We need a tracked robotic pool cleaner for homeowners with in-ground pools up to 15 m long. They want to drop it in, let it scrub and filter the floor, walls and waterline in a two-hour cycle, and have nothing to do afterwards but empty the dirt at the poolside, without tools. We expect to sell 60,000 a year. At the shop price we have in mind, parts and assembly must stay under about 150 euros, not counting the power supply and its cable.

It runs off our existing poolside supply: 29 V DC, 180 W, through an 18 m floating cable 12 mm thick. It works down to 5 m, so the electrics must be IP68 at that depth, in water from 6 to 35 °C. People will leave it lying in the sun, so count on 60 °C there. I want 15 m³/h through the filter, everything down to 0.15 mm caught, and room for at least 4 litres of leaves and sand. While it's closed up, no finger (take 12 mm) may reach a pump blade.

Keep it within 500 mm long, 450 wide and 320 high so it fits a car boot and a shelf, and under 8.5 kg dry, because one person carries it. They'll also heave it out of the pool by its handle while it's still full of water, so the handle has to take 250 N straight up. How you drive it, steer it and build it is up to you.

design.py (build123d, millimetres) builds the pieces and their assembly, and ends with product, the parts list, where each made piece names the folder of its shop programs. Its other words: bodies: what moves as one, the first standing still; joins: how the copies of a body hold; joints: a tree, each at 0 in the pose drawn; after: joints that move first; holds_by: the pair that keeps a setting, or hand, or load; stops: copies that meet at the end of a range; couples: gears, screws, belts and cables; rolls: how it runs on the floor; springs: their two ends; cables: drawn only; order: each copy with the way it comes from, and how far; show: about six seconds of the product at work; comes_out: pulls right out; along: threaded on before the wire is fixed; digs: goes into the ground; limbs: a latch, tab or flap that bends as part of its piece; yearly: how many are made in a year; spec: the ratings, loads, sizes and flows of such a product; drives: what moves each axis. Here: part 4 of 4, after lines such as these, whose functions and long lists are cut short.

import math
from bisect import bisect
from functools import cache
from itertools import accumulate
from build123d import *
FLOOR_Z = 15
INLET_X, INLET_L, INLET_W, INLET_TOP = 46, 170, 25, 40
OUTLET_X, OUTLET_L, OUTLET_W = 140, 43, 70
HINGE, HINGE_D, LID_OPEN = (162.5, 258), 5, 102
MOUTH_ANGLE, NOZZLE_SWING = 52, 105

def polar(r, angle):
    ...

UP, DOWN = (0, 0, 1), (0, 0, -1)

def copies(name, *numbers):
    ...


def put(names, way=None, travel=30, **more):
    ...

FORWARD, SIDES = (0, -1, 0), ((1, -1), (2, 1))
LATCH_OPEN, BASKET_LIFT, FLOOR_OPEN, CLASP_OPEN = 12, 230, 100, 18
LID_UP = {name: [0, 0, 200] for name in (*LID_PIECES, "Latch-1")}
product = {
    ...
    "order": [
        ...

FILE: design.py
        {"group": "basket floor", "steps": [put("Basket floor-1"), put("Inlet sleeve-1", UP)]},
        {"group": "basket", "steps": [
            put("Basket-1"), *(put(f"@{panel}", path=[[*polar(-12, 90 * k), 0], [0, 0, 190]]) for k, panel in enumerate(("Long panel 1", "Short panel 1", "Long panel 2", "Short panel 2"))),
            put("Bail-1", UP), put("Bail rivet-1", (-1, 0, 0)), put("Bail rivet-2", (1, 0, 0)),
            put("@basket floor", DOWN, 100), put("Floor pin-1", (0, -1, 0)), put("Floor pin-2", (0, 1, 0))]},
        put("@basket", UP, 200),
        {"group": "deck", "steps": [
            put("Handle-1"), put("Handle underside-1", DOWN, 50), put(copies("Grip screw", 2), DOWN, 50), put("Front deck-1", DOWN, 60), put(copies("Handle screw", 4), DOWN)]},
        {"group": "lid", "steps": [put("Lid-1"), put("Latch spring-1", DOWN), put("Latch-1", path=[[0, 0, 0.01], [-30, 0, 0]]), put("Latch pin-1", (0, -1, 0)), put("Latch pin-2", (0, 1, 0))]},
        {"group": "panel", "steps": [put("Inner lid panel-1"), put(copies("Lid float", 2), UP, 50)]},
        {"group": "top", "steps": [
            put("Shell-1"), put("Front window-1", (-1, 0, 0)),
            put("@lid", path=[[2, 0, 0], [0, 0, 60]], turn={"at": [-85, 0, 271.5], "axis": [0, -1, 0], "angle": 3.8}), put("@panel", DOWN, 200), put(copies("Panel screw", 4), DOWN, 200)]},
        put("@top", UP, 200), put(copies("Shell screw", 4), DOWN, 200), put("Left outlet bezel-1", (0, -1, 0), 50), put("Right outlet bezel-1", (0, 1, 0), 50),
        put("@deck", path=[[3.4, 0, 0.5], [0, 0, 50]], aside=LID_UP), put(copies("Deck screw", 2), UP, aside=LID_UP), put("Cable grommet-1", UP, 12),
        *({"group": f"{end} roller", "steps": [put(f"{end} brush core-1"), put(f"End plug-{n}", (0, -1, 0), 40), put(f"End plug-{n + 1}", (0, 1, 0), 40),
                                               *(put(mat, in_place="wound") for mat in copies(f"{end} brush mat", 2))]}
          for end, n in (("Front", 1), ("Rear", 3))),
        put("@Front roller", (-0.5, 0, -1), 120), put("@Rear roller", (1, 0, 0), 100), put("Drive pinion-1", (0, -1, 0), 70),
        *(move for n, s in SIDES for move in (
            put([f"Brush pinion-{n}", f"Rear wheel-{n}"], (0, s, 0), 90), put([f"Roller screw-{n}", f"Roller screw-{n + 2}"], (0, s, 0), 100),
            put(f"Front wheel-{n}", (0, s, 0), 50), put(f"Wheel retainer-{n}", (0, s, 0)), put(f"Retainer screw-{n}", (0, s, 0)),
            put(f"Track-{n}", in_place="wound"), put(f"Side cover-{n}", (0, s, 0)))),
    ],
    "show": [
        {"move": {"drive": 720, "impeller": 1440}, "seconds": 1.6, "steady": True},
        {"move": {"drive": 1080, "impeller": 2160, "nozzle drive": NOZZLE_SWING}, "seconds": 0.8, "steady": True},
        {"move": {"drive": 720, "impeller": 2880, "nozzle drive": -NOZZLE_SWING}, "seconds": 0.8, "steady": True},
        {"move": {"latch": LATCH_OPEN, "nozzle drive": 0}, "seconds": 0.3},
        {"move": {"lid": LID_OPEN}, "seconds": 1},
        {"move": {"bail": 90, "latch": 0}, "seconds": 0.5},
        {"move": {"basket": BASKET_LIFT}, "seconds": 1.2},
    ],
    # IP68 holds for the motor unit and its plug; the rest of the robot floods
    "spec": {"size": [440, 405, 287], "grams": 7500, "volts": 29, "watts": 180, "ip": 68, "depth_m": 5, "use": "outdoor, wet", "celsius": [6, 35], "ambient": 60,
             "loads": [{"on": "Handle-1", "newtons": 250, "way": list(UP), "at": [-163, 0, 283]}],
             # 15 m3/h at 0.09 bar by the rear outlet, through 2250 mm2 at the least, between the bars in the duct's mouth; the bore is that of one gap
             "flows": [{"of": "water", "bar": 0.09, "in": [INLET_X, 0, FLOOR_Z + 3], "out": [OUTLET_X, 0, 262], "bore": 7}]},
}
